**Kick-off: plug-in 48 V rectifier for our 1U telecom shelf**

Site operators need a hot-plug rectifier module that feeds a battery bus from the mains. Several stand side by side, with no access to their flanks, and a failed one is swapped while the shelf runs. We plan 100,000 a year.

**Goals**
- 1,000 W at 53.5 V from 185-250 V mains; reduced power down to 100 V. Ride through a missing half-cycle (10 ms).
- At most 60 W of heat. Intake air reaches 50 °C at the front and leaves at the rear, at most 25 K warmer.
- Swapped by one hand, from the front, without tools; at most 80 N to insert.
- A module of the wrong voltage is stopped before any contact touches. Earth makes before line and neutral.
- Reinforced insulation from mains to output, to IEC 62368-1.
- Status lamps visible from the aisle.
- At most 0.9 kg, and 240 mm from the shelf's stop plane to the front, for the cabinet door.
- Factory cost under €85.

**The shelf, which is fixed** (mm from bay centreline, floor and stop plane; the latch window's side is negative)
- Bay 72.5 wide, 42 high.
- Card edge 1.6 thick, middle 5.3 up, reaching 10 into the module. Tongues: line -28.2, neutral -14.6, earth 0, minus 13.2, CAN 19.8, plus 27.3.
- Seven coding positions in the roof, from 18.8 to -29.2 at 8 pitch. Ribs are 3 wide, 3 deep and reach 13 in. Ribs at positions 1, 6 and 7 mark other voltages.
- Latch window in one side wall: 18 high, centred 21.3 up, 12 long, front edge at 207.

**Shop and suppliers**
Board assembly and test are in house. Around us are machining, plating, painting, sheet-metal, moulding, extrusion, winding, casting and presswork firms, and the usual catalogue distributors.

**Design reasoning**

**Heat in a box that only breathes at its ends**

I start with the heat. At 95% efficiency, 1,000 W out leaves 53 W inside. A closed case that fills the bay has about 0.055 m² of skin. At 10 W/m²K that gives 53 / 0.55 = 96 K of rise, and the neighbours cover the flanks. So air has to be driven through. For a 25 K rise in 50 °C air I need 53 / (1.09 x 1007 x 25) = 1.9 l/s.

A 40 mm fan moves 7 l/s in free air, which leaves a lot for the resistance of a crowded case. A 30 mm fan has about half the face. The 40 mm fan costs me some trouble, though. The case is 41.5 high, and a 1.5 floor and a 1.0 cover leave 39 inside. I thin the floor to 1.15 under the fan and notch the cover over it, and it fits. The fan sits off centre, at x = 10.75, and leaves the other side of the front for the handle and lamps.

I could press the power devices on the case walls, but those face the bay's wall less than 1 mm away, with a neighbouring module behind it. Instead two finned sinks stand on the board in the stream. The mains sink carries 7.5 + 4 + 3 x 3.5 = 22 W and starts 2 mm behind the fan. The output sink carries 5 W. Both are sawn from one extrusion, so one die serves two lengths. The transformer winding stands only about 4 mm behind the mains fins and hampers their outflow, so a soft pad on top of that sink also leads heat into the cover. It is 1.0 thick in a 0.8 gap.

**Energy for ten milliseconds**

A missing half-cycle takes about 1,040 W x 10 ms = 10.4 J from the link. Two 220 uF capacitors at 394 V fall to about 329 V, and the resonant stage has to make up the difference. The cans are 25 x 30. They stand on the board, top at 36.1, which leaves 4 mm under the lined cover for their vents. A 35 mm can would hit the cover.

**The case**

The cover needs six threaded points and the board three. Three more posts carry the sinks' screws, and I also want a latch seat, a fan stop and pegs for the connector. A folded sheet tub would need nine pressed-in threads and three spacers, each a bought part and an operation. At 100,000 a year and an €85 module, a die casting that brings all of this in one shot, bar drilling and tapping, is the cheaper way. In zinc it fails on mass: about 67 cm³ weighs 0.44 kg, against 0.18 kg in aluminium, and would take the module from about 0.7 to 0.96 kg. So it is A380, with side slides for the latch and catch windows.

The cover is 1.0 mm 5052 sheet from a progressive die, folded down at the rear to form the outlet grille. With 0.5 mm of play in the bay nothing may stand proud, so its M2.5 screws are countersunk. Their heads are 1.5 deep, more than the sheet, so the bosses are countersunk too. Two bowed steel springs on top are the exception: the bay's roof flattens them, and they take up the play and bond the case to the shelf.

**Meeting the shelf**

The card's tongues are our own pattern, so I mould a socket in glass-filled PBT. Each of its six bays holds two phosphor-bronze leaves that straddle the card and are soldered to both faces of the board. Each output pole has two leaves at 9.35 A. Line and neutral sit 2.5 deeper than earth, so earth makes first.

Coding slots are cut through the cover's rear end. Nylon keys fill slots 1, 6 and 7. A wrong rib meets a key with 12.9 mm of travel left, about 7 mm before the first leaf touches the card.

**One hand at the front**

A fixed pull bar needs some 30 mm of finger room, which would take the module past 240 mm. So the handle is a loop that folds flat on the face. The latch is a 0.6 mm spring strip inside the side wall, with two ramped ears that snap into the shelf's window. A separate thumb lever would need its own place on a front that the fan mostly fills. I put a cam on the handle's hinge instead: swinging the loop out by 95° draws the ears in, past centre, and the same loop then pulls the module out. The folded ears stiffen the strip from 8.5 to 21 mm behind the cam, so only the rest of its 35 mm bends. It pushes back with 3 x 193,000 x 0.18 x 3.9 / (35³ - 21³ + 8.5³), about 12 N. At the end of the loop that is at most 12 x 4.7 / 24.8 = 2.3 N, before friction.

Pulling with 80 N loads the 2 mm hinge pin's two seats with 80 / (2 x 3.6 x 2) = 5.6 MPa, a light pressure for the panel's PC-ABS. The lamps shine through the loop's opening, by way of a clear light guide from the board. Panel, handle, socket, keys and guide are all moulded, which suits the volume.

**Insulation**

Mains and output share one board. I plan for 6.4 mm of surface path between them and 2.5 mm from mains to earth. The 2.5 suits 250 V; the 394 V link needs more, to be worked out before the copper is laid out. PC film lines the floor under the board and about half of the cover. The mains MOSFETs have live tabs, so an insulating thermal pad lies behind them. The output devices come in insulated packages and sit on bare metal.

**Bought parts and assembly**

Fan, capacitors, chokes, transformer, semiconductors, screws, rivets and pins are bought. The circuit board is populated and soldered in house.

The floor film and latch go into the casting first. Devices are clipped and screwed to the sinks, and the leaves are pressed into the socket; then both join the board, which is soldered and tested as one unit. It drops into the casting. Three screws from below hold the sinks, three from above the board. The light guide is pressed in. The front panel, with fan and handle, snaps into one wall and is screwed to the other. The cover, with its springs, keys and film, closes everything with six screws.

**Check against the brief**

- Power, 1,000 W at 53.5 V from 185 V: to be tested. The input current at 185 V is 1,053 / 185 = 5.7 A, only 5% inside the 6 A of the chokes and on a guessed efficiency. The boost choke also sees crests of 5.7 x 1.41 = 8 A plus ripple; its saturation and heating have to be worked out before release, and a larger one chosen if they fail.
- Reduced power down to 100 V: to be tested.
- 10 ms ride-through: to be tested, above all with capacitors at the low end of their tolerance.
- Heat, 60 W: to be tested. The listed losses and the fan come to 47 W; I allow 6 W for copper and control.
- Air, 25 K rise at 50 °C: to be tested. The intake opens only about 30% of the front, since one fan stands behind it.
- One hand, no tools, from the front: met by layout, as one loop frees the latch and pulls; the force to pull the module out is still to be measured.
- Swap while the shelf runs: not shown; inrush from the bus and arcing at the leaves have to be worked out.
- Insertion, 80 N: to be tested, with leaves, latch and springs together.
- Wrong voltage stopped before contact: met by position, about 7 mm early; the keys' hold against an 80 N push is to be tested.
- Earth first: met, by 2.5 mm.
- Reinforced insulation: to be tested.
- Lamps visible: met with the handle folded.
- Mass, 0.9 kg: not shown yet. The drawn parts come to about 0.7 kg; the board's small parts, which are not drawn, have the other 0.2 kg and must be listed and weighed.
- Depth, 240 mm: met, at 217 mm.
- Bay: met, with a case of 72 x 41.5. The springs stand 2.7 higher until the roof presses them, and the ears stand out into their window.
- Card edge, coding ribs and latch window: met; the ears have 1 mm of play in the window, and their tips swing forward by up to about 0.7 before they are clear of it.
- Cost, €85: not costed. The casting with its built-in posts, the shared extrusion and the handle that doubles as latch release serve it.

Some weak spots stay. The socket's pegs have 0.15 mm of play, so the solder feels the first of any push or pull; the holes must be tightened, or the joints' fatigue worked out, before release. The middle board screw, which is earthed, stands 3.6 mm from a live capacitor can. The heavy parts bend the board in a drop, so its solder joints need watching in a drop test.

design.py (build123d, millimetres) builds the pieces and their assembly, and ends with product, the parts list, where each made piece names the folder of its shop programs. Its other words: bodies: what moves as one, the first standing still; joins: how the copies of a body hold; joints: a tree, each at 0 in the pose drawn; holds_by: the pair that keeps a setting, or hand, or load; flexible: thin and springy; stops: copies that meet at the end of a range; followers: pushed along until they touch; cables: drawn only; order: each copy with the way it comes from, and how far; show: about six seconds of the product at work; limbs: a latch, tab or flap that bends as part of its piece; yearly: how many are made in a year; spec: the ratings, loads, sizes and flows of such a product; tools: tool points with their payload. Part 1 of 2:

FILE: design.py
"""48 V, 1 kW hot-plug rectifier module. The connector end faces -y, the front panel +y."""
from math import cos, radians, sin, tan

from build123d import *


# Case
WIDTH, HEIGHT, LENGTH = 72, 41.5, 208
SHEET, SHEET_R = 1, 1
RIM = HEIGHT - SHEET
SCREW_X, SCREW_YS = 32.5, (41.5, 105, 184)
COVER_SCREWS = [(side * SCREW_X, y) for side in (-1, 1) for y in SCREW_YS]
M2_5, M3, M3_CLEAR, COVER_HOLE = 2.5, 3, 3.4, 4.1
PITCH, RECESS_D = {M2_5: 0.45, M3: 0.5}, {M2_5: 2.4, M3: 2.8}  # six-lobe recesses T8 and T10
FLUSH_D, HEAD_RIM = {M2_5: 5.5, M3: 6.3}, 0.4  # the countersinks in which ISO 14581 heads lie flush
PIN_AT, PIN_D, PIN_HOLE = (33.2, 60.8), 1.8, 2.1

# Cover
SLOT_XS = [18.8 - 8 * i for i in range(7)]
SLOT_W, SLOT_MOUTH, SLOT_HEAD, SLOT_NECK_Y, SLOT_END = 3.5, 5.5, 4.9, 11.8, 13.5
SLOT_BEVEL = 0.45  # the slots' upper edges are bevelled for the keys' dovetails; milled, not coined
BEVEL_R = SLOT_W / 2 + SLOT_BEVEL
BEVEL_END = SLOT_END - BEVEL_R - 0.1
TOOTH_Y = SHEET + SHEET_R  # the teeth between the slots end where the bend begins
GRILLE_FOOT, TOP_SILL, TOP_VENT_W = 10, 33.4, 6.8
VENT_W, VENT_H, VENT_R = 8.5, 5.5, 0.5
VENT_XS = [10.1 * i for i in range(-3, 4)]
VENT_ZS = [14.3 + 7.25 * i for i in range(3)]
TOP_VENTS = [(x, TOP_VENT_W) for x in SLOT_XS] + [(VENT_XS[-1], VENT_W)]
SPRINGS_AT = [(20.4, 20), (-20.4, 154.3)]
SPRING_SLOT_W, SPRING_SLOTS = 10.6, [(0, 4.6), (25, 27.6)]
PROBES, PROBE_D = [(20.9, 51.6 + 2.5 * i) for i in range(6)], 1.6
ACCESS_AT, ACCESS_D = (31, 49.1), 3.2
TAB_X, TAB_W, TAB_L = -30, 2.4, 2
LABEL_W, LABEL_L, LABEL_T, LABEL_R, LABEL_Y = 50, 87, 0.1, 3, 110.5

# Fan 40 x 40 x 20, holes on a 32 square
FAN_S, FAN_T, FAN_P, FAN_HOLE, FAN_FLANGE = 40, 20, 32, 3.5, 3.5
FAN_BORE, FAN_HUB, FAN_STRUT, FAN_BLADES, FAN_RIB_D = 37.4, 22, 2.5, 7, 6.8
FAN_X, FAN_Y, FAN_Z, FAN_PLAY = 10.75, LENGTH - FAN_T, 21.3, 0.25
FAN_SCREW_D, FAN_SCREW_L, FAN_BOSS_D, FAN_HEAD_D, FAN_SEAT_Y = 4, 6, 8.4, 6, LENGTH + 2
FAN_HOLES = [(FAN_X + a * FAN_P / 2, FAN_Z + b * FAN_P / 2) for a in (-1, 1) for b in (-1, 1)]

# Chassis: walls, bosses and posts
WALL, FLOOR, FAN_FLOOR = 2.2, 1.5, 1.15
DRAFT_IN, DRAFT_OUT, DRAFT_END = 1.5, 0.75, 3
BOSS_X, BOSS_L, BOSS_R, BOSS_WALL, BOSS_SOLID = 29.5, 6, 2.5, 2.4, 10.5
RIB_X, RIB_L, ROOT_R = 31.9, 3, 1.7
SEAT_Y, SEAT_L, SEAT_TOP = 172.5, 16, 27.5
POST_D, THREAD_DEPTH = 7, 6.5
RESTS, REST_X, REST_L = [(-1, 155), (1, 88)], 32.1, 8  # side and y of the ledges that bear the board's edge by its heavy parts

# Board
BOARD_Z, BOARD_T, BOARD_X, BOARD_END = 4.5, 1.6, 32.2, 187.3
DECK = BOARD_Z + BOARD_T
EDGE_Y, BOARD_HOLE = 10.6, 3.4
NOSE_X0, NOSE_X1, NOSE_Y0, NOSE_Y1 = -26, -10.5, 162.5, 207.3
BOARD_SCREWS = [(0, 21), (-21.5, 107), (-21.5, 190.5)]  # the second keeps its earthed head over 2.5 from the link capacitor's live can
LINER_T = 0.25  # insulating film over the floor and under the cover

SHROUD_Y0, SHROUD_Y1, SHROUD_Z0, SHROUD_Z1, SHROUD_WALL, SHROUD_R = -1.5, 10.5, 0.5, 9.8, 1.3, 0.5
SHROUD_GAP, SHROUD_STEP_Z, SHROUD_STEP = (6.3, 8.5), 7.3, 0.7
FLANGE_Y, BODY_X, BODY_TOP, BACK_Y, CHEEK_T, SHROUD_DRAFT = 1.8, 32.1, 9.3, 9.3, 1.1, 0.6
MOUTHS, MOUTH_DEPTH, MOUTH_KEYS = [(-33.7, 4.1), (9.5, 32.7)], 1.2, (-4.5, 22.5)
BAYS = {"L": (-31.2, -25.2), "N": (-18, -11.2), "PE": (-4, 4.1), "OUT-": (9.5, 16.9), "CAN": (17.9, 21.6), "OUT+": (23.3, 31.2)}
BARRIER_BAYS, BAY_H, FUNNEL, FUNNEL_DEPTH = [(-24.2, -19), (-10.2, -5)], 6, 0.25, 0.8
CARD_Z = BOARD_Z + BOARD_T / 2
MAINS_X, SET_BACK = BAYS["PE"][0], 2.5  # left of here the contacts lie deeper, far from a finger, and so earth makes first
SHROUD_PEGS, SHROUD_PEG_D = [(sum(xs) / 2, 6.8) for xs in (BARRIER_BAYS[0], BAYS["CAN"])], 2.5

# Contacts: a pair of leaves in each bay straddles the board's edge, and the card bends each by 0.2
CONTACT_T, POWER_W, SIGNAL_W, CONTACT_BITE, TAIL_Y = 0.4, 4.8, 1.6, 0.04, 14
TAIL_Z = (BOARD_T + CONTACT_T) / 2
CONTACT_PATH = [(TAIL_Y, TAIL_Z, 0), (8.5, TAIL_Z, 0.8), (6.9, 1.6, 0.8), (3.5, 0.7, 0.8), (2.3, 1.6, 0)]
CONTACTS = {name: (sum(xs) / 2, SIGNAL_W if name == "CAN" else POWER_W) for name, xs in BAYS.items()}

# Coding key: a flat bar that lies flush in its slot, with a keel under its nose
KEYED_SLOTS = (1, 6, 7)
KEY_Y0, KEY_T, KEY_PLAY = -1.4, 0.9, 0.1
KEEL_W, KEEL_Y0, KEEL_Y1, KEEL_DEPTH = 2.6, -1, 5, 3.5
KEY_HEAD_T, KEY_RAMP, WING_W, WING_L, WING_T = 0.6, 0.5, 4.6, 2.2, 0.8
JAW_DEPTH, TOE_W, TOE_YS = 5.5, 5.8, (14.3, 15.3)  # the toe is wider than the slot's wide end, and so stays under the sheet on its way in

# Earth spring: corners of its middle line (y, z, inside radius), from its foot under the near slot
SPRING_W, SPRING_T, SPRING_PRELOAD = 9.8, 0.12, 3
SPRING_PATH = [(-1, 0, 0), (0.9, 0, 0.8), (12.9, 4, 12), (26.4, 1.9, 0.8), (26.4, 0, 0.8), (24.2, 0, 0)]
LOCK_PATH = [(1.5, 0.2, 0), (2.1, 0.4, 0.8), (4.5, 0.9, 0)]
LOCK_W, LOCK_GAP = 3, 0.5

# Front panel: its outline from above
PANEL_CURVE = [(-36, 212), (-22, 211.5), (-10, 211.5), (0, 213), (10, 214.9), (20, 215.5), (36, 214)]
FRONT_Y = max(y for _, y in PANEL_CURVE)
PANEL_DEPTH, PANEL_WALL, PANEL_DRAFT, PANEL_RIB, PANEL_R, DUCT_W = 10, 1.6, 1, 0.9, 0.6, 38.7
INTAKE_W, INTAKE_H, INTAKE_BAR = 11.8, 4.3, 1.1
CATCH_ZS, CATCH_H, CATCH_T, CATCH_BARB = (FAN_Z - 8.5, FAN_Z + 8.5), 7, 1.2, 0.9
CATCH_TIP, CATCH_Y, CATCH_ROOT = 192.5, 196, 212.4
LUG_ZS, LUG_Y, LUG_X, LUG_H, LUG_PILOT = (FAN_Z - 13.8, FAN_Z + 13.8), 202.3, -26.5, 7, 2.4

# Lamps and light guide
LAMP_XS, LAMP_Y, LAMP_Z, GUIDE_S = (-22.5, -18.25, -14), 200.5, 13.5, 2.4
GUIDE_PEGS, GUIDE_PEG_D, GUIDE_END, GUIDE_FOOT = [(-20.4, 204.5), (-16.1, 204.5)], 1.7, 211.3, DECK + 1.3
GUIDE_HOLE = GUIDE_PEG_D - 0.1  # the pegs are pressed into the board

# Latch
LATCH_T, LATCH_R, LATCH_W, LATCH_CORNER, LATCH_Z = 0.6, 2.4, 10, 2, FAN_Z
LATCH_Y0, LATCH_ROOT, LATCH_END, LATCH_SWING = 166, 178, 215, 7
EAR_Y0, EAR_CREST, EAR_Y1, EAR_LOW, EAR_H, EAR_SPAN = 192, 203, 204.5, 3.4, 8.5, 16.6
RIVET_YS, RIVET_D, RIVET_HOLE = (SEAT_Y - 2.5, SEAT_Y + 2.5), 2.5, 2.6

# Handle: it lies flat on the face; swung out, its cam draws the latch in and stays past centre
HANDLE_AT, HANDLE_SWING, HANDLE_PLAY = (-31.8, 213, LATCH_Z), 95, 0.2
HANDLE_L, HANDLE_H, HANDLE_T, BARREL_R, HANDLE_EYE = 24.8, 26.4, 2.8, 2.4, (19, 20, 2)
CAM_AT, CAM_R, CAM_H = (1, -4.6), 2, 6
HINGE_PIN_D, HINGE_PIN_L, KNUCKLE_H, KNUCKLE_HOLE = 2, 34, 3.8, 1.96

# Heat sinks, clips and power devices
SINK_H, SINK_W, SINK_PLATE, SINK_FOOT, SINK_RELIEF, SINK_SCREW_X = 33.6, 13, 4, 4.5, 2.5, 7.5
FIN_T, FIN_PITCH, FINS = 1.2, 5.5, 5
FIN_GAPS = [SINK_H - FIN_T / 2 - FIN_PITCH * (i + 0.5) for i in range(FINS - 1)]
CLIP_Z, TO220_Z, BRIDGE_Z = 30.8, FIN_GAPS[2], FIN_GAPS[3]
MAINS_SINK, MAINS_SINK_L, MAINS_FEET, MAINS_PINS = Location((13, 98, DECK)), 88, (14, 78), (5, 70)
OUTPUT_SINK, OUTPUT_SINK_L, OUTPUT_FEET, OUTPUT_PINS = Location((12.5, 63, DECK), (0, 0, 180)), 25, (4.5,), (12.5, 21.5)  # its screw bears the board by the transformer
SINK_PIN_D, SINK_PIN_L, SINK_PIN_SEAT, SINK_PIN_HOLE = 2, 7, 1.9, 2.3
BRIDGE_Y, DIODE_Y, SWITCH_YS, RECTIFIER_YS = 11.3, 64.3, (79.5, 49.3, 32), (5.5, 17.5)
MAINS_HOLES = [(BRIDGE_Y, BRIDGE_Z), (DIODE_Y, TO220_Z)] + [(y, CLIP_Z) for y in SWITCH_YS]
OUTPUT_HOLES = [(y, TO220_Z) for y in RECTIFIER_YS]
PAD_T, PAD_Z0, PAD_Z1, PAD_LAP = 0.25, 1, 27.2, 1.5
GAP_PAD_W, GAP_PAD_L, GAP_PAD_T = 12, 84, 1  # the cover squeezes it by a fifth
GAP_PAD_AT = MAINS_SINK * Pos(SINK_W / 2, MAINS_SINK_L / 2, SINK_H)
TO247_T, TO247_SHOULDER, TO220_TAB, BRIDGE_T, LEAD_OUT = 5, 4.3, 2.6, 3.5, 1.5
CLIP_W, CLIP_T, CLIP_HOLE, CLIP_PRELOAD = 10, 0.5, 3.2, 10
WASHER_D, WASHER_T = 5.5, 0.7
CLIP_PATH = [(-0.25, SINK_H + 0.2, 0), (-0.25, 26.1, 2), (-6.6, 26.1, 2), (-5.4, 14.2, 2), (-6.4, 11.6, 0)]
TO247_LEADS = [(-2.4, y) for y in (5.45, 0, -5.45)]
TO220_LEADS = [(-3, y) for y in (2.54, 0, -2.54)]
BRIDGE_LEADS = [(-2.1, y) for y in (7.62, 2.54, -2.54, -7.62)]

# Inlet choke: a wound ring that lies flat under coding slots 4 and 5
INLET_CHOKE_AT, FILTER_RING, FILTER_WIRE, WIRE_SUNK = (-14.5, 27.5), (21, 9, 13), 1, 0.2
FILTER_TURNS = [side + 13 * i for side in (0, 180) for i in range(-5, 6)]  # the angles of the turns of its two windings
INLET_SKEW = -40  # of the ring and its spacer on the header
INLET_LEADS, HEADER_T = [(-5, -7), (-5, 7), (5, 7), (5, -7)], 1.5

# Other magnetics and link capacitors
TRANSFORMER_AT, BOOST_CHOKE_AT, FILTER_CHOKE_AT = (15.5, 80.5), (-9.8, 174), (-19.8, 75)
FORMER_ROW, FORMER_XS = 15.24, (-13.97, -8.89, -3.81, 3.81, 8.89, 13.97)  # the standard PQ32/30 former
TRANSFORMER_LEADS = [(x, FORMER_ROW) for x in FORMER_XS[:2]] + [(x, -FORMER_ROW) for x in (*FORMER_XS, 0)]
BOOST_LEADS = [(0, -8), (10, 3.5), (-10, 3.5)]  # the third only steadies it
FILTER_LEADS = [(-5, -4.5), (-5, 4.5), (5, 4.5), (5, -4.5)]
BOOST_RING, BOOST_WIRE, BOOST_TURNS = (29, 10, 20), 1.2, range(0, 360, 15)
LINK_D, LINK_H, LINK_LEADS = 25, 30, [(0, 5), (0, -5)]
FAN_PLUG_AT, FAN_PLUG_H = (-13.5, 193.5), 8
FAN_PLUG_LEADS = [(0, 3 - 2 * i) for i in range(4)]

# Each part that is a piece of its own on the board: place, leads, hole
MOUNTED = {
    "D1": (MAINS_SINK * Pos(-PAD_T, BRIDGE_Y), BRIDGE_LEADS, 1.6),
    "D2": (MAINS_SINK * Pos(-PAD_T, DIODE_Y), TO220_LEADS[::2], 1.2),
    **{f"Q{i}": (MAINS_SINK * Pos(-PAD_T, y), TO247_LEADS, 1.5) for i, y in enumerate(SWITCH_YS, 1)},
    **{f"Q{i}": (OUTPUT_SINK * Pos(0, y), TO220_LEADS, 1.2) for i, y in enumerate(RECTIFIER_YS, 4)},
    "L1": (Pos(*INLET_CHOKE_AT, DECK), INLET_LEADS, 1.3),
    "L2": (Pos(*FILTER_CHOKE_AT, DECK), FILTER_LEADS, 1.3),
    "L3": (Pos(*BOOST_CHOKE_AT, DECK), BOOST_LEADS, 1.5),
    "T1": (Pos(*TRANSFORMER_AT, DECK), TRANSFORMER_LEADS, 1.8),
    "C7": (Pos(-17.5, 125.5, DECK), LINK_LEADS, 2),
    "C8": (Location((-9, 150, DECK), (0, 0, 180)), LINK_LEADS, 2),
    "J2": (Pos(*FAN_PLUG_AT, DECK), FAN_PLUG_LEADS, 0.75),
}
LOW = (Align.CENTER, Align.CENTER, Align.MIN)


def on_board(place, points):
    return [tuple((place * Pos(*p)).position)[:2] for p in points]


def under_sinks(mains_ys, output_ys):
    return [at for sink, ys in ((MAINS_SINK, mains_ys), (OUTPUT_SINK, output_ys)) for at in on_board(sink, [(SINK_SCREW_X, y) for y in ys])]


SINK_SCREWS, SINK_PINS = under_sinks(MAINS_FEET, OUTPUT_FEET), under_sinks(MAINS_PINS, OUTPUT_PINS)
POSTS = BOARD_SCREWS + SINK_SCREWS


def drafted(x, z, angle=DRAFT_IN):
    """Where a cast face that lies at x on the rim has got to at height z."""
    return x - (RIM - z) * tan(radians(angle))


LATCH_PLACE = Location((-drafted(BOSS_X, LATCH_Z), 0, LATCH_Z), (0, -DRAFT_IN, 0))
PANEL_SCREWS = [Location((-drafted(WIDTH / 2, z, DRAFT_OUT), LUG_Y, z), (0, -90, 0)) for z in LUG_ZS]


def set_back(x):
    return SET_BACK if x < MAINS_X else 0


def catch_x(z):
    return drafted(WIDTH / 2 - WALL, z - CATCH_H / 2) - 0.15


def block(xs, ys, zs, mode=Mode.ADD):
    with Locations((sum(xs) / 2, sum(ys) / 2, sum(zs) / 2)):
        return Box(*(abs(b - a) for a, b in (xs, ys, zs)), mode=mode)


def patch(xs, ys, mode=Mode.ADD):
    with Locations((sum(xs) / 2, sum(ys) / 2)):
        return Rectangle(*(abs(b - a) for a, b in (xs, ys)), mode=mode)


def across(y):
    """The plane at y with x to the right and z up; its normal is -y."""
    return Plane.XZ.offset(-y)


def strip_section(path, thickness):
    with BuildSketch() as section:
        with BuildLine():
            FilletPolyline([p[:2] for p in path], radius=[p[2] + thickness / 2 for p in path[1:-1]])
        trace(line_width=thickness)
    return section.sketch


def slot_outline(x):
    mouth, head = (SLOT_MOUTH - SLOT_W) / 2, (SLOT_HEAD - SLOT_W) / 2
    side = [(SLOT_MOUTH / 2, TOOTH_Y), (SLOT_W / 2, TOOTH_Y + mouth), (SLOT_W / 2, SLOT_NECK_Y), (SLOT_HEAD / 2, SLOT_NECK_Y + head), (SLOT_HEAD / 2, SLOT_END)]
    return [(x + u, y) for u, y in side] + [(x - u, y) for u, y in side[::-1]]


def dovetail(radius, depth, y0):
    """A vee of 90 degrees that hangs from z = 0 and runs along a coding slot, from y0 to its round end."""
    with BuildPart() as vee:
        with BuildSketch(across(BEVEL_END)):
            Polygon((radius, 0), (-radius, 0), (depth - radius, -depth), (radius - depth, -depth), align=None)
        extrude(amount=BEVEL_END - y0)
        with Locations((0, BEVEL_END, -depth)):
            Cone(radius - depth, radius, depth, align=LOW)
    return vee.part


COVER_WINDOWS = [((x - SPRING_SLOT_W / 2, x + SPRING_SLOT_W / 2), (y + a, y + b)) for x, y in SPRINGS_AT for a, b in SPRING_SLOTS]
COVER_NOTCHES = [((FAN_X - FAN_S / 2 - FAN_PLAY, FAN_X + FAN_S / 2 + FAN_PLAY), (FAN_Y - FAN_PLAY, LENGTH + 2)),
                 ((TAB_X - TAB_W / 2 - 0.2, TAB_X + TAB_W / 2 + 0.2), (LENGTH - TAB_L - 0.2, LENGTH + 2))]
COVER_HOLES = [(PIN_AT, PIN_HOLE), (ACCESS_AT, ACCESS_D)] + [(at, PROBE_D) for at in PROBES]


def make_cover():
    bevel = dovetail(BEVEL_R, SHEET, 0)
    with BuildPart() as cover:
        with BuildSketch(Plane.YZ):
            add(strip_section([(LENGTH, RIM + SHEET / 2, 0), (SHEET / 2, RIM + SHEET / 2, SHEET_R), (SHEET / 2, GRILLE_FOOT, 0)], SHEET))
        extrude(amount=WIDTH / 2, both=True)
        with BuildSketch(Plane.XY.offset(RIM)):
            for x in SLOT_XS:
                Polygon(*slot_outline(x), align=None)
            for xs, ys in COVER_WINDOWS + COVER_NOTCHES:
                patch(xs, ys)
            for at, d in COVER_HOLES:
                with Locations(at):
                    Circle(d / 2)
        extrude(amount=SHEET, mode=Mode.SUBTRACT)
        with BuildSketch(across(TOOTH_Y)):
            with Locations([(x, z) for x in VENT_XS for z in VENT_ZS]):
                RectangleRounded(VENT_W, VENT_H, VENT_R)
            for x, w in TOP_VENTS:
                patch((x - w / 2, x + w / 2), (TOP_SILL, HEIGHT))
        extrude(amount=TOOTH_Y, mode=Mode.SUBTRACT)
        with Locations([(x, y, HEIGHT) for x, y in COVER_SCREWS]):
            CounterSinkHole(COVER_HOLE / 2, FLUSH_D[M2_5] / 2, SHEET, 90)
        with Locations([(x, 0, HEIGHT) for x in SLOT_XS]):
            add(bevel, mode=Mode.SUBTRACT)
    return cover.part


def chassis_outside():
    slope = tan(radians(DRAFT_END))
    with BuildPart() as outside:
        with BuildSketch(across(LENGTH)) as section:
            foot = drafted(WIDTH / 2, 0, DRAFT_OUT)
            Polygon((-foot, 0), (foot, 0), (WIDTH / 2, RIM), (-WIDTH / 2, RIM), align=None)
            fillet(section.vertices().group_by(Axis.Y)[0], 1.5)
        extrude(amount=LENGTH)
        with BuildSketch(Plane.YZ):  # the rear end's draft
            Polygon((TOOTH_Y + RIM * slope, 0), (LENGTH, 0), (LENGTH, RIM), (TOOTH_Y, RIM), align=None)
        extrude(amount=WIDTH, both=True, mode=Mode.INTERSECT)
    return outside.part


def chassis_inside():
    """The room that the core forms, round the screw bosses and the rib under the locating pin."""
    wall = WIDTH / 2 - WALL
    with BuildPart() as inside:
        with BuildSketch(Plane.XY.offset(RIM)) as plan:
            patch((-wall, wall), (-10, LENGTH + 10))
            with Locations([(side * WIDTH / 2, y) for side in (-1, 1) for y in SCREW_YS]):
                RectangleRounded(WIDTH - 2 * BOSS_X, BOSS_L, BOSS_R, mode=Mode.SUBTRACT)
            with Locations((wall, PIN_AT[1])):
                Circle(wall - RIB_X, mode=Mode.SUBTRACT)
            fillet([v for v in plan.vertices() if abs(v.X) > wall - 0.01], ROOT_R)
        extrude(amount=FLOOR - RIM, taper=DRAFT_IN)
        fillet(inside.edges().group_by(Axis.Z)[0], 0.6)
        block(COVER_NOTCHES[0][0], (FAN_Y - FAN_PLAY, LENGTH), (FAN_FLOOR, FLOOR))
    return inside.part


def bulge(side, x, y, length, top, mode=Mode.ADD):
    """A drafted boss on a wall, or the core that hollows it from outside."""
    with BuildSketch(Plane.XY.offset(top)) as cap:
        with Locations((side * WIDTH / 2, y)):
            RectangleRounded(WIDTH - 2 * drafted(x, top), length, min(BOSS_R if mode == Mode.ADD else 1, 0.4 * length))
    extrude(cap.sketch, amount=-top, taper=-DRAFT_IN, mode=mode)


CHASSIS_WINDOWS = [(1, (CATCH_TIP - 1, CATCH_Y + 0.15), (z - CATCH_H / 2 + 0.2, z + CATCH_H / 2 - 0.2)) for z in CATCH_ZS] + [
    (-1, (EAR_Y0 + 1.5, EAR_Y1 + 1.5), (LATCH_Z - EAR_SPAN / 2 - 0.7, LATCH_Z + EAR_SPAN / 2 + 0.7))]  # the ears swing 0.8 forward as they draw in

def chassis_casting():
    outside, inside = chassis_outside(), chassis_inside()
    with BuildPart() as casting:
        add(outside)
        add(inside, mode=Mode.SUBTRACT)
        bulge(-1, BOSS_X, SEAT_Y, SEAT_L, SEAT_TOP)
        for side, y in RESTS:
            bulge(side, REST_X, y, REST_L, BOARD_Z)
        add(outside, mode=Mode.INTERSECT)
        bulge(-1, BOSS_X + BOSS_WALL, SEAT_Y, SEAT_L - 4, SEAT_TOP - WALL, Mode.SUBTRACT)
        for x, y in COVER_SCREWS:
            bulge(x / SCREW_X, BOSS_X + BOSS_WALL, y, BOSS_L - 3.5, RIM - BOSS_SOLID, Mode.SUBTRACT)
        with Locations([(x, y, FLOOR) for x, y in POSTS]):
            Cone(POST_D / 2, POST_D / 2 - 0.25, BOARD_Z - FLOOR, align=LOW)
        with Locations((*PIN_AT, RIM)):
            Cone(PIN_D / 2, PIN_D / 2 - 0.1, SHEET, align=LOW)
        with Locations([(x, y, FLOOR) for x, y in SHROUD_PEGS]):  # they take the shelf's push and pull off the solder
            Cone(SHROUD_PEG_D / 2, SHROUD_PEG_D / 2 - 0.1, 1, align=LOW)
        with BuildSketch(Plane.XY.offset(FLOOR)):  # stop behind the fan
            patch((FAN_X - FAN_P / 2, FAN_X + FAN_P / 2), (FAN_Y - FAN_PLAY - FLOOR, FAN_Y - FAN_PLAY))
        extrude(amount=FLOOR, taper=5)
        for side, ys, zs in CHASSIS_WINDOWS:
            block((side * (WIDTH / 2 - 2 * WALL), side * WIDTH / 2), ys, zs, Mode.SUBTRACT)
    return casting.part


def make_chassis():
    casting = chassis_casting()
    with BuildPart() as chassis:
        add(casting)
        with Locations([(x, y, RIM) for x, y in COVER_SCREWS]):
            CounterSinkHole(M2_5 / 2, COVER_HOLE / 2 - 0.1, THREAD_DEPTH, 90)
        with Locations([(x, y, BOARD_Z) for x, y in BOARD_SCREWS]):
            Hole(M3 / 2, BOARD_Z)
        with Locations([Location((x, y, 0), (180, 0, 0)) for x, y in SINK_SCREWS]):
            CounterSinkHole(M3_CLEAR / 2, FLUSH_D[M3] / 2, BOARD_Z, 90)
        with Locations(PANEL_SCREWS):
            CounterSinkHole(M3_CLEAR / 2, FLUSH_D[M3] / 2, 2 * WALL, 90)
        with Locations([LATCH_PLACE * Location((0, y, 0), (0, 90, 0)) for y in RIVET_YS]):
            Hole(RIVET_HOLE / 2, 2 * BOSS_WALL)
    return chassis.part


def panel_outside(inset=0):
    with BuildPart() as outside:
        with BuildSketch(across(LENGTH)):
            with Locations((0, HEIGHT / 2)):
                RectangleRounded(WIDTH - 2 * inset, HEIGHT - 2 * inset, 0.8)
        extrude(amount=-PANEL_DEPTH, taper=PANEL_DRAFT)
        with BuildSketch():
            with BuildLine():
                face = Spline([(x, y - inset) for x, y in PANEL_CURVE])
                Polyline(face @ 1, (WIDTH / 2, LENGTH), (-WIDTH / 2, LENGTH), face @ 0)
            make_face()
        extrude(amount=HEIGHT, mode=Mode.INTERSECT)
        fillet(outside.faces().sort_by(Axis.Y)[-1].edges(), PANEL_R)
    return outside.part


PANEL_NOTCHES = [((catch_x(z), WIDTH), (CATCH_TIP, CATCH_ROOT), (z - CATCH_H / 2, z + CATCH_H / 2)) for z in CATCH_ZS]


def lug_rooms():
    """Beside each lug: the chassis wall that it lies on, the screw's pilot hole, and a pocket that keeps the walls even."""
    with BuildPart() as rooms:
        with BuildSketch(across(LENGTH)):
            low, high = LUG_ZS[0] - LUG_H / 2, LUG_ZS[1] + LUG_H / 2
            Polygon((-WIDTH, low), *[(-drafted(WIDTH / 2 - WALL, z), z) for z in (low, high)], (-WIDTH, high), align=None)
        extrude(amount=LENGTH - LUG_Y + LUG_H / 2)
        with BuildSketch(Plane.YZ.offset(LUG_X)):
            with Locations([(LUG_Y, z) for z in LUG_ZS]):
                Circle(LUG_PILOT / 2)
        extrude(amount=-WIDTH / 2)
        with BuildSketch(Plane.YZ.offset(LUG_X - PANEL_WALL)):
            with Locations([(LENGTH - 1, z) for z in LUG_ZS]):
                RectangleRounded(3.4, LUG_H - 2 * PANEL_WALL, 0.8)
        extrude(amount=-PANEL_DEPTH, taper=-PANEL_DRAFT)
    return rooms.part


def face_recesses():
    """Room for the heads of the fan's screws, and for the handle's barrel."""
    with BuildPart() as recesses:
        with BuildSketch(across(FAN_SEAT_Y)):
            with Locations(FAN_HOLES):
                Circle(FAN_HEAD_D / 2 + 0.15)
        extrude(amount=-PANEL_DEPTH, taper=-PANEL_DRAFT)
        with Locations(HANDLE_AT):
            Box(2 * (BARREL_R + HANDLE_PLAY), 2 * (BARREL_R + HANDLE_PLAY), HANDLE_H + 2 * HANDLE_PLAY)
    return recesses.part


def make_front_panel():
    outside, hollow, beside_lugs, recesses = panel_outside(), panel_outside(PANEL_WALL), lug_rooms(), face_recesses()
    face, (hinge_x, hinge_y, _) = PANEL_CURVE[1][1], HANDLE_AT
    left, right, half = hinge_x - BARREL_R - HANDLE_PLAY, hinge_x + BARREL_R + HANDLE_PLAY, HANDLE_H / 2 + HANDLE_PLAY
    latch_room = LATCH_PLACE.position.X + LATCH_T + (face - LATCH_ROOT) * tan(radians(LATCH_SWING)) + 0.3
    with BuildPart() as panel:
        add(outside)
        add(hollow, mode=Mode.SUBTRACT)
        with BuildSketch(across(LENGTH)):  # the walls of the fan's duct, and the bosses that it is screwed to
            with Locations([(FAN_X + side * DUCT_W / 2, HEIGHT / 2) for side in (-1, 1)]):
                Rectangle(PANEL_RIB, HEIGHT)
        extrude(amount=-PANEL_DEPTH, taper=-PANEL_DRAFT / 2)
        with Locations([Location((x, LENGTH, z), (-90, 0, 0)) for x, z in FAN_HOLES]):
            Cone(FAN_BOSS_D / 2 - 0.2, FAN_BOSS_D / 2, PANEL_DEPTH, align=LOW)
        for (x, _), _, zs in PANEL_NOTCHES:
            block((x - CATCH_T, WIDTH), (CATCH_ROOT, FRONT_Y), zs)
        add(outside, mode=Mode.INTERSECT)
        for xs, ys, zs in PANEL_NOTCHES:
            block(xs, ys, zs, Mode.SUBTRACT)
        for z in CATCH_ZS:  # two catches snap into the right wall
            x = catch_x(z)
            with BuildSketch(across(CATCH_ROOT)):
                patch((x - CATCH_T, x), (z - CATCH_H / 2, z + CATCH_H / 2))
            extrude(amount=CATCH_ROOT - CATCH_TIP, taper=0.55)
            with BuildSketch(Plane.XY.offset(z)):
                Polygon((x - 0.3, CATCH_TIP), (x + CATCH_BARB, CATCH_Y - 0.7), (x + CATCH_BARB, CATCH_Y), (x - 0.3, CATCH_Y), align=None)
            extrude(amount=CATCH_H / 2 - 0.5, both=True)
        with BuildSketch(across(face - 0.5)):  # two lugs, in line with the handle, are screwed to the left wall
            for z in LUG_ZS:
                patch((1 - WIDTH / 2, LUG_X), (z - LUG_H / 2, z + LUG_H / 2))
        extrude(amount=face - 0.5 - LUG_Y + LUG_H / 2, taper=0.55)
        add(beside_lugs, mode=Mode.SUBTRACT)
        block((TAB_X - TAB_W / 2, TAB_X + TAB_W / 2), (LENGTH - TAB_L, LENGTH), (RIM - 0.3, HEIGHT))
        with BuildSketch(across(face - 0.5)):  # the knuckles, the rib that stops the handle, and two studs that it shuts on
            patch((0.1 - WIDTH / 2, right), (LATCH_Z - half - KNUCKLE_H, LATCH_Z + half + KNUCKLE_H))
            patch((left, right), (LATCH_Z - half, LATCH_Z + half), Mode.SUBTRACT)
        extrude(amount=face - 0.5 - FRONT_Y, taper=0.55)
        with Locations([Location((hinge_x + HANDLE_EYE[0], face - 0.5, LATCH_Z + side * (HANDLE_H + HANDLE_EYE[1]) / 4), (-90, 0, 0)) for side in (-1, 1)]):
            Cylinder(1, hinge_y + BARREL_R - HANDLE_T - face + 0.5, align=LOW)
        with Locations(HANDLE_AT):
            Cylinder(KNUCKLE_HOLE / 2, HEIGHT, mode=Mode.SUBTRACT)
        with BuildSketch(across(LENGTH)):
            with Locations((FAN_X, HEIGHT / 2)):
                with GridLocations(INTAKE_W + INTAKE_BAR, INTAKE_H + INTAKE_BAR, 3, 7):
                    RectangleRounded(INTAKE_W, INTAKE_H, 0.8)
            with Locations(FAN_HOLES):
                Circle(FAN_BOSS_D / 2 + 0.1, mode=Mode.SUBTRACT)
                Circle(FAN_SCREW_D / 2 + 0.15)
            with Locations([(x, LAMP_Z) for x in LAMP_XS]):
                Rectangle(GUIDE_S + 0.4, GUIDE_S + 0.4)
            patch((left, right), (LUG_ZS[0] + LUG_H / 2, LUG_ZS[1] - LUG_H / 2))
            patch((left, latch_room), (LATCH_Z - LATCH_W / 2 - 0.5, LATCH_Z + LATCH_W / 2 + 0.5))
        extrude(amount=-PANEL_DEPTH, mode=Mode.SUBTRACT)
        add(recesses, mode=Mode.SUBTRACT)
    return panel.part


def handle_bore():
    with BuildPart() as bore:
        with BuildSketch():
            Circle(HINGE_PIN_D / 2 + 0.05)
        extrude(amount=HANDLE_H, both=True, taper=-0.55)
    return bore.part


def make_handle():
    """Its origin is the middle of its hinge."""
    bore = handle_bore()
    with BuildPart() as cam:
        with BuildSketch() as lobe:
            with Locations((0.2, 0)):
                Circle(BARREL_R - 0.1)
            with Locations(CAM_AT):
                Circle(CAM_R)
            make_hull(lobe.edges())
        extrude(amount=CAM_H, both=True)
        with BuildSketch(across(0)):
            Rectangle(HANDLE_L, CAM_H)
        extrude(amount=HANDLE_L, taper=PANEL_DRAFT, mode=Mode.INTERSECT)
    with BuildPart() as handle:
        with BuildSketch(across(BARREL_R)) as loop:
            patch((0, HANDLE_L), (-HANDLE_H / 2, HANDLE_H / 2))
            fillet(loop.vertices().group_by(Axis.X)[-1], 5)
            with Locations((BARREL_R + HANDLE_EYE[0] / 2 + 0.1, 0)):
                RectangleRounded(*HANDLE_EYE, mode=Mode.SUBTRACT)
        extrude(amount=HANDLE_T)
        fillet(handle.faces().sort_by(Axis.Y)[-1].inner_wires().edges(), 0.6)
        Cylinder(BARREL_R, HANDLE_H)
        add(cam.part)
        add(bore, mode=Mode.SUBTRACT)
    return handle.part


def shroud_rooms():
    """The mouths, the bays with their funnels, and the gap between the two housings."""
    with BuildPart() as rooms:
        with BuildSketch(across(SHROUD_Y0)):
            for xs in MOUTHS:
                patch(xs, (SHROUD_Z0 + SHROUD_WALL, SHROUD_Z1 - SHROUD_WALL))
        extrude(amount=-MOUTH_DEPTH)
        mouth = SHROUD_Y0 + MOUTH_DEPTH
        for a, b in [*BAYS.values(), *BARRIER_BAYS]:
            for y, inset in ((mouth, 0), (mouth + FUNNEL_DEPTH, FUNNEL), (BACK_Y + set_back((a + b) / 2), FUNNEL + 0.1)):
                with BuildSketch(across(y)):
                    with Locations(((a + b) / 2, CARD_Z)):
                        RectangleRounded(b - a - 2 * inset, BAY_H - 2 * inset, SHROUD_R)
            loft(ruled=True)
        with BuildSketch(across(SHROUD_Y0)):
            patch(SHROUD_GAP, (SHROUD_Z0 - 1, SHROUD_Z1 + 1))
        extrude(amount=SHROUD_Y0 - BACK_Y, taper=SHROUD_DRAFT)
    return rooms.part


def make_shroud():
    """The flange stands behind the chassis; the body sits on its floor, on two pegs, and its cheeks grip the board's edge."""
    rooms, x, end = shroud_rooms(), WIDTH / 2, TAIL_Y + SET_BACK
    side = [(x - SHROUD_STEP, SHROUD_Z0), (x - SHROUD_STEP, SHROUD_STEP_Z - SHROUD_STEP), (x, SHROUD_STEP_Z), (x, SHROUD_Z1)]
    with BuildPart() as shroud:
        with BuildSketch(across(FLANGE_Y)):
            patch((-BODY_X, BODY_X), (FLOOR - 0.05, BODY_TOP))
        extrude(amount=FLANGE_Y - end, taper=SHROUD_DRAFT)
        for edge in (-x, x):
            back = SHROUD_Y1 + set_back(edge)
            block((MAINS_X, edge), (back, end), (0, FLOOR + 2 * LINER_T), Mode.SUBTRACT)
            block((MAINS_X, edge / x * (BODY_X - CHEEK_T)), (back, end), (0, SHROUD_Z1), Mode.SUBTRACT)
            block((MAINS_X, edge), (back, end), (BOARD_Z - 0.1, DECK + 0.1), Mode.SUBTRACT)
        block((MAINS_X, x), (TAIL_Y, end), (0, SHROUD_Z1), Mode.SUBTRACT)
        with BuildSketch(across(FLANGE_Y)):
            Polygon(*side, *[(-u, z) for u, z in side[::-1]], align=None)
        extrude(amount=FLANGE_Y - SHROUD_Y0, taper=SHROUD_DRAFT)
        add(rooms, mode=Mode.SUBTRACT)
        for key in MOUTH_KEYS:
            block((key - 0.5, key + 0.5), (SHROUD_Y0, SHROUD_Y0 + MOUTH_DEPTH), (SHROUD_Z1 - SHROUD_WALL - 0.8, SHROUD_Z1 - SHROUD_WALL))
        with BuildSketch(across(BACK_Y)):
            for at, width in CONTACTS.values():
                with Locations((at, CARD_Z - TAIL_Z), (at, CARD_Z + TAIL_Z)):
                    Rectangle(width - CONTACT_BITE, CONTACT_T)
        extrude(amount=BACK_Y - SHROUD_Y1 - SET_BACK, mode=Mode.SUBTRACT)
        with Locations([(*at, 0) for at in SHROUD_PEGS]):
            Cylinder(SHROUD_PEG_D / 2 + 0.15, CARD_Z, align=LOW, mode=Mode.SUBTRACT)
    return shroud.part


def make_contact(width):
    """Its origin lies in the card's middle plane."""
    with BuildPart() as contact:
        with BuildSketch(Plane.YZ):
            add(strip_section(CONTACT_PATH, CONTACT_T))
        extrude(amount=width / 2, both=True)
    return contact.part


def make_power_contact():
    return make_contact(POWER_W)


def make_signal_contact():
    return make_contact(SIGNAL_W)


def make_coding_key():
    """Its origin is on the cover's top, at the rear face. It slides in between its dovetail and two wings under the sheet; its head rides over the teeth,
    drops into the slot's wide end, and there takes the push of a wrong shelf's rib. A stiff jaw reaches from the keel to a toe under the sheet
    beyond the head, so the key cannot rock, and the head lifts only if the bar is bent."""
    neck, head, tip, under = SLOT_W / 2 - KEY_PLAY, SLOT_HEAD / 2 - KEY_PLAY, SLOT_END - KEY_PLAY, -SHEET - KEY_PLAY
    lips = dovetail(BEVEL_R - KEY_PLAY, SLOT_BEVEL, KEY_Y0)
    with BuildPart() as key:
        with BuildSketch():
            side = [(neck, SLOT_NECK_Y + KEY_PLAY), (head, SLOT_NECK_Y + KEY_PLAY + head - neck), (head, tip)]
            Polygon(*side, *[(-x, y) for x, y in side[::-1]], align=None)
        extrude(amount=-KEY_HEAD_T)
        chamfer(key.edges().group_by(Axis.Z)[0].sort_by(Axis.Y)[-1], KEY_RAMP)
        block((-neck, neck), (KEY_Y0, tip), (-KEY_T, 0))
        add(lips)
        block((-KEEL_W / 2, KEEL_W / 2), (KEEL_Y0, KEEL_Y1), (-KEEL_DEPTH, -KEY_T))
        block((-WING_W / 2, WING_W / 2), (KEEL_Y1 - WING_L, KEEL_Y1), (under - WING_T, under))
        block((-KEEL_W / 2, KEEL_W / 2), (KEEL_Y1 - WING_L, TOE_YS[1]), (-JAW_DEPTH, under - WING_T))
        block((-TOE_W / 2, TOE_W / 2), TOE_YS, (under - WING_T, under))
    return key.part


def make_earth_spring():
    with BuildPart() as spring:
        with BuildSketch(Plane.YZ):
            add(strip_section(SPRING_PATH, SPRING_T))
        extrude(amount=SPRING_W / 2, both=True)
        block((-LOCK_W / 2 - LOCK_GAP, LOCK_W / 2 + LOCK_GAP), (LOCK_PATH[0][0] + SPRING_T, LOCK_PATH[-1][0] + LOCK_GAP), (-1, 3), Mode.SUBTRACT)
        with BuildSketch(Plane.YZ):  # the lock tab butts on the slot's edge, so the foot cannot slide out
            add(strip_section(LOCK_PATH, SPRING_T))
        extrude(amount=LOCK_W / 2, both=True)
    return spring.part


def make_latch():
    """The face x = 0 lies on the chassis seat; two ears point to -x, through the wall."""
    with BuildPart() as latch:
        with BuildSketch(across(EAR_Y1)):
            z = (EAR_SPAN - LATCH_T) / 2
            add(strip_section([(-EAR_H, z, 0), (LATCH_T / 2, z, LATCH_R), (LATCH_T / 2, -z, LATCH_R), (-EAR_H, -z, 0)], LATCH_T))
        extrude(amount=EAR_Y1 - EAR_Y0)
        with BuildSketch():
            Polygon((-EAR_LOW, EAR_Y0), (-EAR_H, EAR_CREST), (-EAR_H, EAR_Y0), align=None)
        extrude(amount=EAR_SPAN / 2, both=True, mode=Mode.SUBTRACT)
        with BuildSketch(Plane.YZ) as blade:
            patch((LATCH_Y0, LATCH_END), (-LATCH_W / 2, LATCH_W / 2))
            fillet(blade.vertices(), LATCH_CORNER)
            with Locations([(y, 0) for y in RIVET_YS]):
                Circle(RIVET_HOLE / 2, mode=Mode.SUBTRACT)
        extrude(amount=LATCH_T)
    return latch.part


def make_light_guide():
    low, high, half = LAMP_Z - GUIDE_S / 2, LAMP_Z + GUIDE_S / 2, GUIDE_S / 2
    bar = GUIDE_PEGS[0][1]
    with BuildPart() as guide:
        with BuildSketch([Plane.YZ.offset(x) for x in LAMP_XS]):  # a 45 degree mirror over each lamp
            Polygon((LAMP_Y - half, low), (GUIDE_END, low), (GUIDE_END, high), (LAMP_Y + half, high), align=None)
        extrude(amount=half, both=True)
        with BuildSketch(Plane.XY.offset(low)):
            with Locations([(x, LAMP_Y) for x in LAMP_XS]):
                Rectangle(GUIDE_S, GUIDE_S)
        extrude(amount=GUIDE_FOOT - low, taper=PANEL_DRAFT)
        block((LAMP_XS[0], LAMP_XS[-1]), (bar - half, bar + half), (low, low + 1.5))
        with Locations([(x, y, DECK) for x, y in GUIDE_PEGS]):
            Cone(half - 0.1, half, low - DECK, align=LOW)
            with Locations((0, 0, -BOARD_T)):
                Cylinder(GUIDE_PEG_D / 2, BOARD_T, align=LOW)
            with Locations((0, 0, -BOARD_T - 0.6)):
                Cone(GUIDE_PEG_D / 2 - 0.3, GUIDE_PEG_D / 2, 0.6, align=LOW)
    return guide.part


def sink_section():
    with BuildSketch() as section:
        patch((0, SINK_PLATE), (0, SINK_H))
        patch((0, SINK_W), (0, SINK_FOOT))
        patch((0, SINK_RELIEF), (0, SINK_RELIEF), Mode.SUBTRACT)  # creepage to the devices' pads
        for i in range(FINS):
            patch((0, SINK_W), (SINK_H - i * FIN_PITCH - FIN_T, SINK_H - i * FIN_PITCH))
        fillet(section.vertices(), 0.5)
    return section.sketch

def heat_sink(length, holes, feet, pins):
    section = sink_section()
    with BuildPart() as sink:
        with BuildSketch(across(length)):
            add(section)
        extrude(amount=length)
        with Locations([Location((0, y, z), (0, -90, 0)) for y, z in holes]):
            Hole(M3 / 2, SINK_PLATE + 1)
        with Locations([Location((SINK_SCREW_X, y, 0), (180, 0, 0)) for y in feet]):
            Hole(M3 / 2, SINK_FOOT + 1)
        with Locations([Location((SINK_SCREW_X, y, 0), (180, 0, 0)) for y in pins]):
            Hole(SINK_PIN_SEAT / 2, SINK_FOOT + 1)
    return sink.part


def make_mains_heat_sink():
    return heat_sink(MAINS_SINK_L, MAINS_HOLES, MAINS_FEET, MAINS_PINS)


def make_output_heat_sink():
    return heat_sink(OUTPUT_SINK_L, OUTPUT_HOLES, OUTPUT_FEET, OUTPUT_PINS)


def make_device_clip():
    with BuildPart() as clip:
        with BuildSketch(Plane.XZ):
            add(strip_section(CLIP_PATH, CLIP_T))
        extrude(amount=CLIP_W / 2, both=True)
        with Locations(Location((0, 0, CLIP_Z), (0, 90, 0))):
            Hole(CLIP_HOLE / 2, 2 * CLIP_T)
    return clip.part


def make_thermal_pad():
    with BuildPart() as pad:
        with BuildSketch() as outline:
            patch((0, MAINS_SINK_L + PAD_LAP), (PAD_Z0, PAD_Z1))
            fillet(outline.vertices(), 1)
            with Locations(MAINS_HOLES[:2]):
                Circle(M3_CLEAR / 2, mode=Mode.SUBTRACT)
        extrude(amount=PAD_T)
    return pad.part


def make_gap_pad():
    with BuildPart() as pad:
        with BuildSketch():
            RectangleRounded(GAP_PAD_W, GAP_PAD_L, 1)
        extrude(amount=GAP_PAD_T)
    return pad.part


def boss_notches(play):
    """Takes the wall bosses out of the outline being sketched."""
    for x, y, length in [(x / SCREW_X * BOSS_X, y, BOSS_L) for x, y in COVER_SCREWS] + [(RIB_X, PIN_AT[1], RIB_L)]:
        side, grow = x / abs(x), RIM * tan(radians(DRAFT_IN)) + play
        patch((x - side * grow, side * WIDTH), (y - length / 2 - grow, y + length / 2 + grow), Mode.SUBTRACT)


def board_outline():
    with BuildSketch() as outline:
        patch((-BOARD_X, BOARD_X), (EDGE_Y, BOARD_END))
        patch((-BOARD_X, MAINS_X + 0.3), (EDGE_Y, EDGE_Y + SET_BACK), Mode.SUBTRACT)
        patch((NOSE_X0, NOSE_X1), (BOARD_END, NOSE_Y1))
        patch((-BOARD_X, NOSE_X0), (NOSE_Y0, BOARD_END), Mode.SUBTRACT)
        boss_notches(0.4)
        fillet(outline.vertices(), 0.8)
    return outline.sketch


def make_main_board():
    outline = board_outline()
    with BuildPart() as board:
        with BuildSketch():
            add(outline)
            holes = [(POSTS, BOARD_HOLE), (SINK_PINS, SINK_PIN_HOLE), (GUIDE_PEGS, GUIDE_HOLE)] + [(on_board(place, leads), d) for place, leads, d in MOUNTED.values()]
            for points, d in holes:
                with Locations(points):
                    Circle(d / 2, mode=Mode.SUBTRACT)
        extrude(amount=BOARD_T)
    return board.part


def make_floor_liner():
    with BuildPart() as liner:
        with BuildSketch() as outline:
            patch((0.6 - BOARD_X, BOARD_X - 0.6), (EDGE_Y + 0.4, FAN_Y - 2))
            patch((-BOARD_X, MAINS_X + 0.6), (0, EDGE_Y + SET_BACK + 0.4), Mode.SUBTRACT)
            patch((-BOARD_X, NOSE_X0), (NOSE_Y0, FAN_Y), Mode.SUBTRACT)
            boss_notches(0.6)
            for side, y in RESTS:
                patch((side * (BOARD_X - 2), side * WIDTH), (y - REST_L / 2 - 0.6, y + REST_L / 2 + 0.6), Mode.SUBTRACT)
            fillet(outline.vertices(), 0.6)
            with Locations([at for at in POSTS if at[1] < FAN_Y]):
                Circle(POST_D / 2 + 0.5, mode=Mode.SUBTRACT)
        extrude(amount=LINER_T)
    return liner.part


def make_cover_liner():
    half, (near_x, _), (far_x, far_y) = BOSS_X - 0.5, *SPRINGS_AT
    with BuildPart() as liner:
        with BuildSketch() as outline:
            patch((-half, half), (SLOT_END + 2, FAN_Y - 2))
            patch((near_x - SPRING_SLOT_W / 2 - 1, half), (0, PROBES[-1][1] + 2), Mode.SUBTRACT)
            patch((-half, far_x + SPRING_SLOT_W / 2 + 1), (far_y - 3, FAN_Y), Mode.SUBTRACT)
            patch((MAINS_SINK.position.X - 0.5, half), (MAINS_SINK.position.Y, FAN_Y), Mode.SUBTRACT)
            fillet(outline.vertices(), 1.5)
        extrude(amount=LINER_T)
    return liner.part


def make_label():
    with BuildPart() as label:
        with BuildSketch():
            RectangleRounded(LABEL_W, LABEL_L, LABEL_R)
        extrude(amount=LABEL_T)
    return label.part


# Bought parts


def add_leads(points, top, thick, wide=None):
    with BuildSketch(Plane.XY.offset(-BOARD_T - LEAD_OUT)) as ends:
        with Locations(points):
            Rectangle(thick, wide) if wide else Circle(thick / 2)
    extrude(ends.sketch, amount=BOARD_T + LEAD_OUT + top)


def make_to247():
    with BuildPart() as device:
        block((-TO247_T, 0), (-7.9, 7.9), (TO247_SHOULDER, TO247_SHOULDER + 21))
        with Locations(Location((0, 0, TO247_SHOULDER + 14.8), (0, 90, 0))):
            Hole(1.8, TO247_T)
        for lead, wide in zip(TO247_LEADS, (2, 3, 2)):  # it stands on the shoulders of its leads
            with Locations(lead):
                Box(0.6, wide, TO247_SHOULDER, align=LOW)
        add_leads(TO247_LEADS, 0, 0.6, 1.2)
    return device.part


def make_to220(leads):
    foot = TO220_Z - 12.6
    with BuildPart() as device:
        block((-4.7, 0), (-5.1, 5.1), (foot, foot + 9.2))
        block((-TO220_TAB, 0), (-5.1, 5.1), (foot, foot + 15.9))
        with Locations(Location((0, 0, TO220_Z), (0, 90, 0))):
            Hole(1.6, 5)
        add_leads(leads, foot, 0.5, 0.8)
    return device.part


def make_bridge():
    with BuildPart() as bridge:
        block((-BRIDGE_T, 0), (-11, 11), (3, 21.6))
        chamfer(bridge.edges().filter_by(Axis.X).group_by(Axis.Z)[-1].sort_by(Axis.Y)[-1], 3.2)
        with Locations(Location((0, 0, BRIDGE_Z), (0, 90, 0))):
            Hole(1.8, BRIDGE_T)
        add_leads(BRIDGE_LEADS, 3, 0.5, 1.2)
    return bridge.part


def make_choke_header(depth, leads, wire):
    with BuildPart() as header:
        Box(2 * max(abs(x) for x, _ in leads) + 4, depth, HEADER_T, align=LOW)
        add_leads(leads, 0, wire)
    return header.part


def make_inlet_choke_header():
    """Its spacer stands in the ring's bore, between the two windings."""
    outer, bore, depth = FILTER_RING
    with BuildPart() as header:
        Cylinder(outer / 2, HEADER_T, align=LOW)
        Box(1.5, bore, HEADER_T + depth, rotation=(0, 0, INLET_SKEW), align=LOW)
        add_leads(INLET_LEADS, 0, FILTER_WIRE)
    return header.part


def make_wound_ring(outer, bore, depth, wire, turns):
    """It lies flat about its origin, and the sizes are over the turns."""
    middle, width, proud = (outer + bore) / 4, (outer - bore) / 2, wire - WIRE_SUNK
    with BuildSketch(Plane.XZ) as loop:
        with Locations((middle, 0)):
            RectangleRounded(width - wire, depth - wire, 2)
    path = loop.sketch.wire()
    with BuildPart() as turn:
        with BuildSketch(Plane(path @ 0, z_dir=path % 0)):
            Circle(wire / 2)
        sweep(path=path)
    with BuildPart() as ring:
        with BuildSketch(Plane.XZ):
            with Locations((middle, 0)):
                RectangleRounded(width - 2 * proud, depth - 2 * proud, 2 + wire / 2 - proud)
        revolve()
        with Locations([Rot(0, 0, angle) for angle in turns]):
            add(turn.part)
    return ring.part


def make_transformer():
    """Two PQ32/30 ferrite halves round a pinned bobbin, on a base that insulates the core from the board."""
    with BuildPart() as transformer:
        Box(33, 34, 1, align=LOW)
        block((-16, 16), (-11, 11), (1, 31.4))
        block((-13.75, 13.75), (-11, 11), (5.5, 26.9), Mode.SUBTRACT)
        with Locations((0, 0, 5.5)):
            Cylinder(13.2, 21.4, align=LOW)
        for side in (-1, 1):
            block((-16, 16), (side * 11, side * 17), (0, 6.5))
        add_leads(TRANSFORMER_LEADS, 0, 1.5)
    return transformer.part


def make_link_capacitor():
    """Its snap-in pins are cropped after soldering, like all leads."""
    with BuildPart() as capacitor:
        Cylinder(LINK_D / 2, LINK_H, align=LOW)
        fillet(capacitor.edges().filter_by(GeomType.CIRCLE), 1)
        add_leads(LINK_LEADS, 0, 1.5, 0.8)
    return capacitor.part


def make_pin(d, length):
    with BuildPart() as pin:
        Cylinder(d / 2, length, align=LOW)
        chamfer(pin.edges().filter_by(GeomType.CIRCLE), 0.2)
    return pin.part


def make_fan_plug():
    with BuildPart() as plug:
        block((-2.8, 1.7), (-4.95, 4.95), (0, FAN_PLUG_H))
        add_leads(FAN_PLUG_LEADS, 0, 0.5)
    return plug.part


def make_fan_frame():
    with BuildPart() as frame:
        with BuildSketch(Plane.XY, Plane.XY.offset(FAN_T - FAN_FLANGE)):
            RectangleRounded(FAN_S, FAN_S, 3.4)
        extrude(amount=FAN_FLANGE)
        Cylinder(FAN_S / 2 - 0.2, FAN_T, align=LOW)
        Cylinder(FAN_BORE / 2, FAN_T, align=LOW, mode=Mode.SUBTRACT)
        Cylinder(FAN_HUB / 2, FAN_STRUT, align=LOW)
        with PolarLocations((FAN_HUB + FAN_BORE) / 4, 3):
            Box((FAN_BORE - FAN_HUB) / 2 + 1, 3, FAN_STRUT, align=LOW)
        with GridLocations(FAN_P, FAN_P, 2, 2):  # closed corners: a rib joins the flanges round each hole
            Cylinder(FAN_RIB_D / 2, FAN_T, align=LOW)
            Cylinder(FAN_HOLE / 2, FAN_T, align=LOW, mode=Mode.SUBTRACT)
    return frame.part


def make_fan_rotor():
    low, high, tip = FAN_STRUT + 0.4, FAN_T - 0.5, FAN_BORE / 2 - 0.6
    middle = (low + high) / 2
    with BuildPart() as blade:
        for r, lean in ((FAN_HUB / 2 - 2, 55), (tip + 2, 38)):
            half = (high - low - 4) / sin(radians(lean)) / 2
            with BuildSketch(Plane((r, 0, middle), (0, cos(radians(lean)), sin(radians(lean))), (1, 0, 0))):
                with BuildLine():
                    ThreePointArc((-half, 0), (0, half * 0.14 + 0.8), (half, 0))
                    ThreePointArc((half, 0), (0, half * 0.14), (-half, 0))
                make_face()
        loft()
        Cylinder(tip, FAN_T, align=LOW, mode=Mode.INTERSECT)
    with BuildPart() as rotor:
        with Locations((0, 0, low)):
            Cylinder(FAN_HUB / 2, high - low, align=LOW)
        fillet(rotor.edges().group_by(Axis.Z)[-1], 1)
        with PolarLocations(0, FAN_BLADES):
            add(blade.part)
    return rotor.part


def add_recess(top, d):
    """Six lobes, d across."""
    with BuildSketch(Plane.XY.offset(top)) as recess:
        Circle(d / 2)
        with PolarLocations(0.55 * d, 6, 30):
            Circle(0.2 * d, mode=Mode.SUBTRACT)
    extrude(recess.sketch, amount=-1, mode=Mode.SUBTRACT)


def make_countersunk_screw(d, length):
    """ISO 14581."""
    r, head = d / 2, FLUSH_D[d] / 2 - HEAD_RIM
    with BuildPart() as screw:
        with BuildSketch(Plane.XZ):
            Polygon((0, 0), (0, -length), (r - 0.3, -length), (r, 0.3 - length), (r, r - FLUSH_D[d] / 2), (head, -HEAD_RIM), (head, 0), align=None)
        revolve()
        add_recess(0, RECESS_D[d])
    return screw.part


def make_fan_screw():
    with BuildPart() as screw:
        Cylinder(FAN_HEAD_D / 2, 1.6, align=LOW)
        with Locations((0, 0, -FAN_SCREW_L)):
            Cylinder(FAN_SCREW_D / 2, FAN_SCREW_L, align=LOW)
        chamfer(screw.edges().group_by(Axis.Z)[0], 0.4)
        add_recess(1.6, RECESS_D[M3])
    return screw.part


def make_pan_screw(length):
    """ISO 7045 M3, with its captive spring washer pressed flat."""
    with BuildPart() as screw:
        Cylinder(2.8, 2.4, align=LOW)
        fillet(screw.edges().group_by(Axis.Z)[-1], 1.3)
        with Locations((0, 0, -WASHER_T)):
            Cylinder(WASHER_D / 2, WASHER_T, align=LOW)
        with Locations((0, 0, -length)):
            Cylinder(M3 / 2, length, align=LOW)
        chamfer(screw.edges().group_by(Axis.Z)[0], 0.35)
        with Locations((0, 0, 1)):
            for turn in (0, 90):
                Box(3, 0.7, 2, rotation=(0, 0, turn), align=LOW, mode=Mode.SUBTRACT)
    return screw.part
